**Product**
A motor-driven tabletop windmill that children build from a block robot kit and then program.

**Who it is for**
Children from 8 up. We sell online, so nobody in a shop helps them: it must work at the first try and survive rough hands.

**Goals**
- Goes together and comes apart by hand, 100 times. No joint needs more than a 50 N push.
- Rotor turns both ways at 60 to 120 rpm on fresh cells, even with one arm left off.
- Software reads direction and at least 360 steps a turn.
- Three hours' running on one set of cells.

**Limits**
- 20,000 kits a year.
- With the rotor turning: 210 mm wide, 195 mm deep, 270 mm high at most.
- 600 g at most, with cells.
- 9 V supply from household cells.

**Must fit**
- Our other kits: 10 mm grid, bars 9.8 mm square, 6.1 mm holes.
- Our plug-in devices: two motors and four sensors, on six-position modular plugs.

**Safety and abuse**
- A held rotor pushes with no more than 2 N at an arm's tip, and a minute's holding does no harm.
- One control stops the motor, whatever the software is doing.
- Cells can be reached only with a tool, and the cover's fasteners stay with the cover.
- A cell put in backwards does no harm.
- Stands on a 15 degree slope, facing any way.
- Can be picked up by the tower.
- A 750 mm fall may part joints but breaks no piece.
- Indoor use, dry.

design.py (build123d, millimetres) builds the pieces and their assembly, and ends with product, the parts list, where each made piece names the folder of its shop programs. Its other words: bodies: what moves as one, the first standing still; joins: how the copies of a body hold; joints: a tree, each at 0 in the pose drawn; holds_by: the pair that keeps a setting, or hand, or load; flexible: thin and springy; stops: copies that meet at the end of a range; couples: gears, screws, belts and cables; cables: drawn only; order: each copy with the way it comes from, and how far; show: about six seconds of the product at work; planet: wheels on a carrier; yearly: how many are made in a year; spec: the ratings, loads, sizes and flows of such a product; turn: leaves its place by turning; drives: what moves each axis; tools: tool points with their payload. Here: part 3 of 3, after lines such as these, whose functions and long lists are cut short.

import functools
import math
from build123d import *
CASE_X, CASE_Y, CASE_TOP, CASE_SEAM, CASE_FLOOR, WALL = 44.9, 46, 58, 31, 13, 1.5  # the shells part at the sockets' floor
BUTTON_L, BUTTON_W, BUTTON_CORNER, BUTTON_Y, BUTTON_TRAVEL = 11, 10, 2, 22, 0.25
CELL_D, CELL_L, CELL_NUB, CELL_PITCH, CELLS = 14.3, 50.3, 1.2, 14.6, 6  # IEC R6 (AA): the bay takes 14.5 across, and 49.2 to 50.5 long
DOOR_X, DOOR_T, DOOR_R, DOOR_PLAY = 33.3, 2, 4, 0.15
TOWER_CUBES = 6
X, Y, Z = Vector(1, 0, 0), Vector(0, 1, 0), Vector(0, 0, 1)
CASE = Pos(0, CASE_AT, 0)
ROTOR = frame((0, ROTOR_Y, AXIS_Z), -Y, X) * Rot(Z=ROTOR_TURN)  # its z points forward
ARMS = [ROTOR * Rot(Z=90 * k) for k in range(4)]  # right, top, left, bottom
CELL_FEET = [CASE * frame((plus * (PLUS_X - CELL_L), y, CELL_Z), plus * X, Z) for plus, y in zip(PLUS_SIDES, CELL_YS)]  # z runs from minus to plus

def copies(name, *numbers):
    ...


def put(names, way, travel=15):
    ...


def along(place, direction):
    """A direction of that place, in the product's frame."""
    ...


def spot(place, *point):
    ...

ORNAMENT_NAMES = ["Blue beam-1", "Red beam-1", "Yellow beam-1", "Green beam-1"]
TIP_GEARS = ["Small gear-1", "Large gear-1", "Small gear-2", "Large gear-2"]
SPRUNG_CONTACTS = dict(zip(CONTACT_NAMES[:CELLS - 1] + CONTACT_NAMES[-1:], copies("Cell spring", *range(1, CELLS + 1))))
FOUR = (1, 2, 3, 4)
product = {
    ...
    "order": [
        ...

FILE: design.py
        # the cells' and the speaker's leads are soldered on first and plugged into the seated board from above; the key's with the lid lying beside
        {"group": "controller", "steps": [
            {"put": ["Bottom shell-1"]}, put(copies("Insert", 1, 2), Z, 12), put("End contact-1", -Z, 25),
            *({"group": f"contact {n}", "steps": [{"put": [contact]}, put(spring, along(CELL_FEET[n - 1], Z), 5)]} for n, (contact, spring) in enumerate(SPRUNG_CONTACTS.items(), 1)),
            *(put(f"@contact {n}", -Z, 25) for n in range(1, CELLS + 1)), put("Speaker-1", Z, 20),
            {"group": "main", "steps": [{"put": ["Main board-1"]}, put(["Motor sockets-1", "Sensor sockets-1"], -Z, 5)]},
            put("@main", Z, 25), put(copies("Side panel", 1, 2), Z, 40),
            {"group": "lid", "steps": [
                {"put": ["Top shell-1"]}, put("Window-1", Z, 5), put("Button-1", -Z, 30),
                {"group": "key", "steps": [{"put": ["Button board-1"]}, put(["Switch-1", "Switch plunger-1"], Z, 5)]},
                put("@key", -Z, 30), put(copies("Short screw", 1, 2), -Z, 25)]},
            put("@lid", Z, 35), put(copies("Case screw", *FOUR), -Z, 45),
            *(put(f"Cell-{n}", -Z, 20) for n in range(1, CELLS + 1)),
            put(copies("Retaining washer", 1, 2), -Z, 8),  # the screws run through them when they are first driven, and stay in the door from then on
            {**put("Battery door-1", (-1, 0, -0.15), 6), "turn": {"at": spot(CASE, DOOR_X, 0, CASE_FLOOR + WALL), "axis": [0, 1, 0], "angle": -5}, "path": [[-1.55, 0, -0.1], [0, 0, -10]]},
            put(copies("Door screw", 1, 2), -Z, 12)]},
        put("@controller", Z, 30), put("Plug-1", -Y, 14),
        put(copies("Pin", 12, 13), X), put(copies("Pin", 14, 15), -X),
        put(copies("Bracket", 1, 2), X), put(copies("Bracket", 3, 4), -X),
        put(copies("Pin", 8, 9, 10, 11), -Z), put(copies("Long beam", 1, 2), -Z),
        *({"group": f"foot {n}", "steps": [{"put": [f"Foot-{n}"]}, put(f"Foot pad-{n}", -Z), put(f"Pin-{n}", Z)]} for n in range(1, 6)),
        *(put(f"@foot {n}", -Z) for n in FOUR),
        put(copies("Pin", 6, 7), Z), put("Long beam-3", Z), put(copies("Pin", 16, 17), -Y),
        {"group": "base", "steps": [
            {"put": ["Cube-1"]}, put("Cube-7", X), put("Cube-8", -X), put(copies("Half cube", 1, 2), Y), put("Half cube-3", -Y),
            put(copies("Adapter", 1, 2), Y), put("Adapter-3", -Y), put("Pin-18", -Y), put("Elbow-1", -Y), put("@foot 5", -Z)]},
        put("@base", -Y),
        *(put(f"Cube-{n}", Z) for n in range(2, TOWER_CUBES + 1)),
        put("Top cube-1", Z), put("Roof-1", Z), put("Cube-9", -Y), put("Bush-1", -Y), put("@geared motor", Y), put("Axle-1", -Y, 60),
        {"group": "sails", "steps": [
            {"put": ["Hub-1"]}, *(put(f"Bent beam-{k + 1}", along(arm, X)) for k, arm in enumerate(ARMS)),
            put(copies("Long pin", 1, 2), along(ROTOR, -X), 25), put(copies("Link", 1, 3), along(ROTOR, X)), put(copies("Link", 2, 4), along(ROTOR, -X)),
            put(copies("Pin", 19, 20, 21, 22), -Y), put(ORNAMENT_NAMES, -Y), put(copies("Gear pin", *FOUR), -Y), put(TIP_GEARS, -Y)]},
        put("@sails", -Y, 25), put("Hub gear-1", -Y), put("Plug-2", Y, 14),
    ],
    "show": [
        {"move": {"button": -BUTTON_TRAVEL}, "seconds": 0.3}, {"move": {"button": 0}, "light": True, "seconds": 0.3},
        {"move": {"rotor": -1080}, "seconds": 3.4, "steady": True}, {"move": {"rotor": -720}, "seconds": 2},
    ],
    "spec": {"grams": 450, "size": [None, 184, 235], "volts": 9},
}
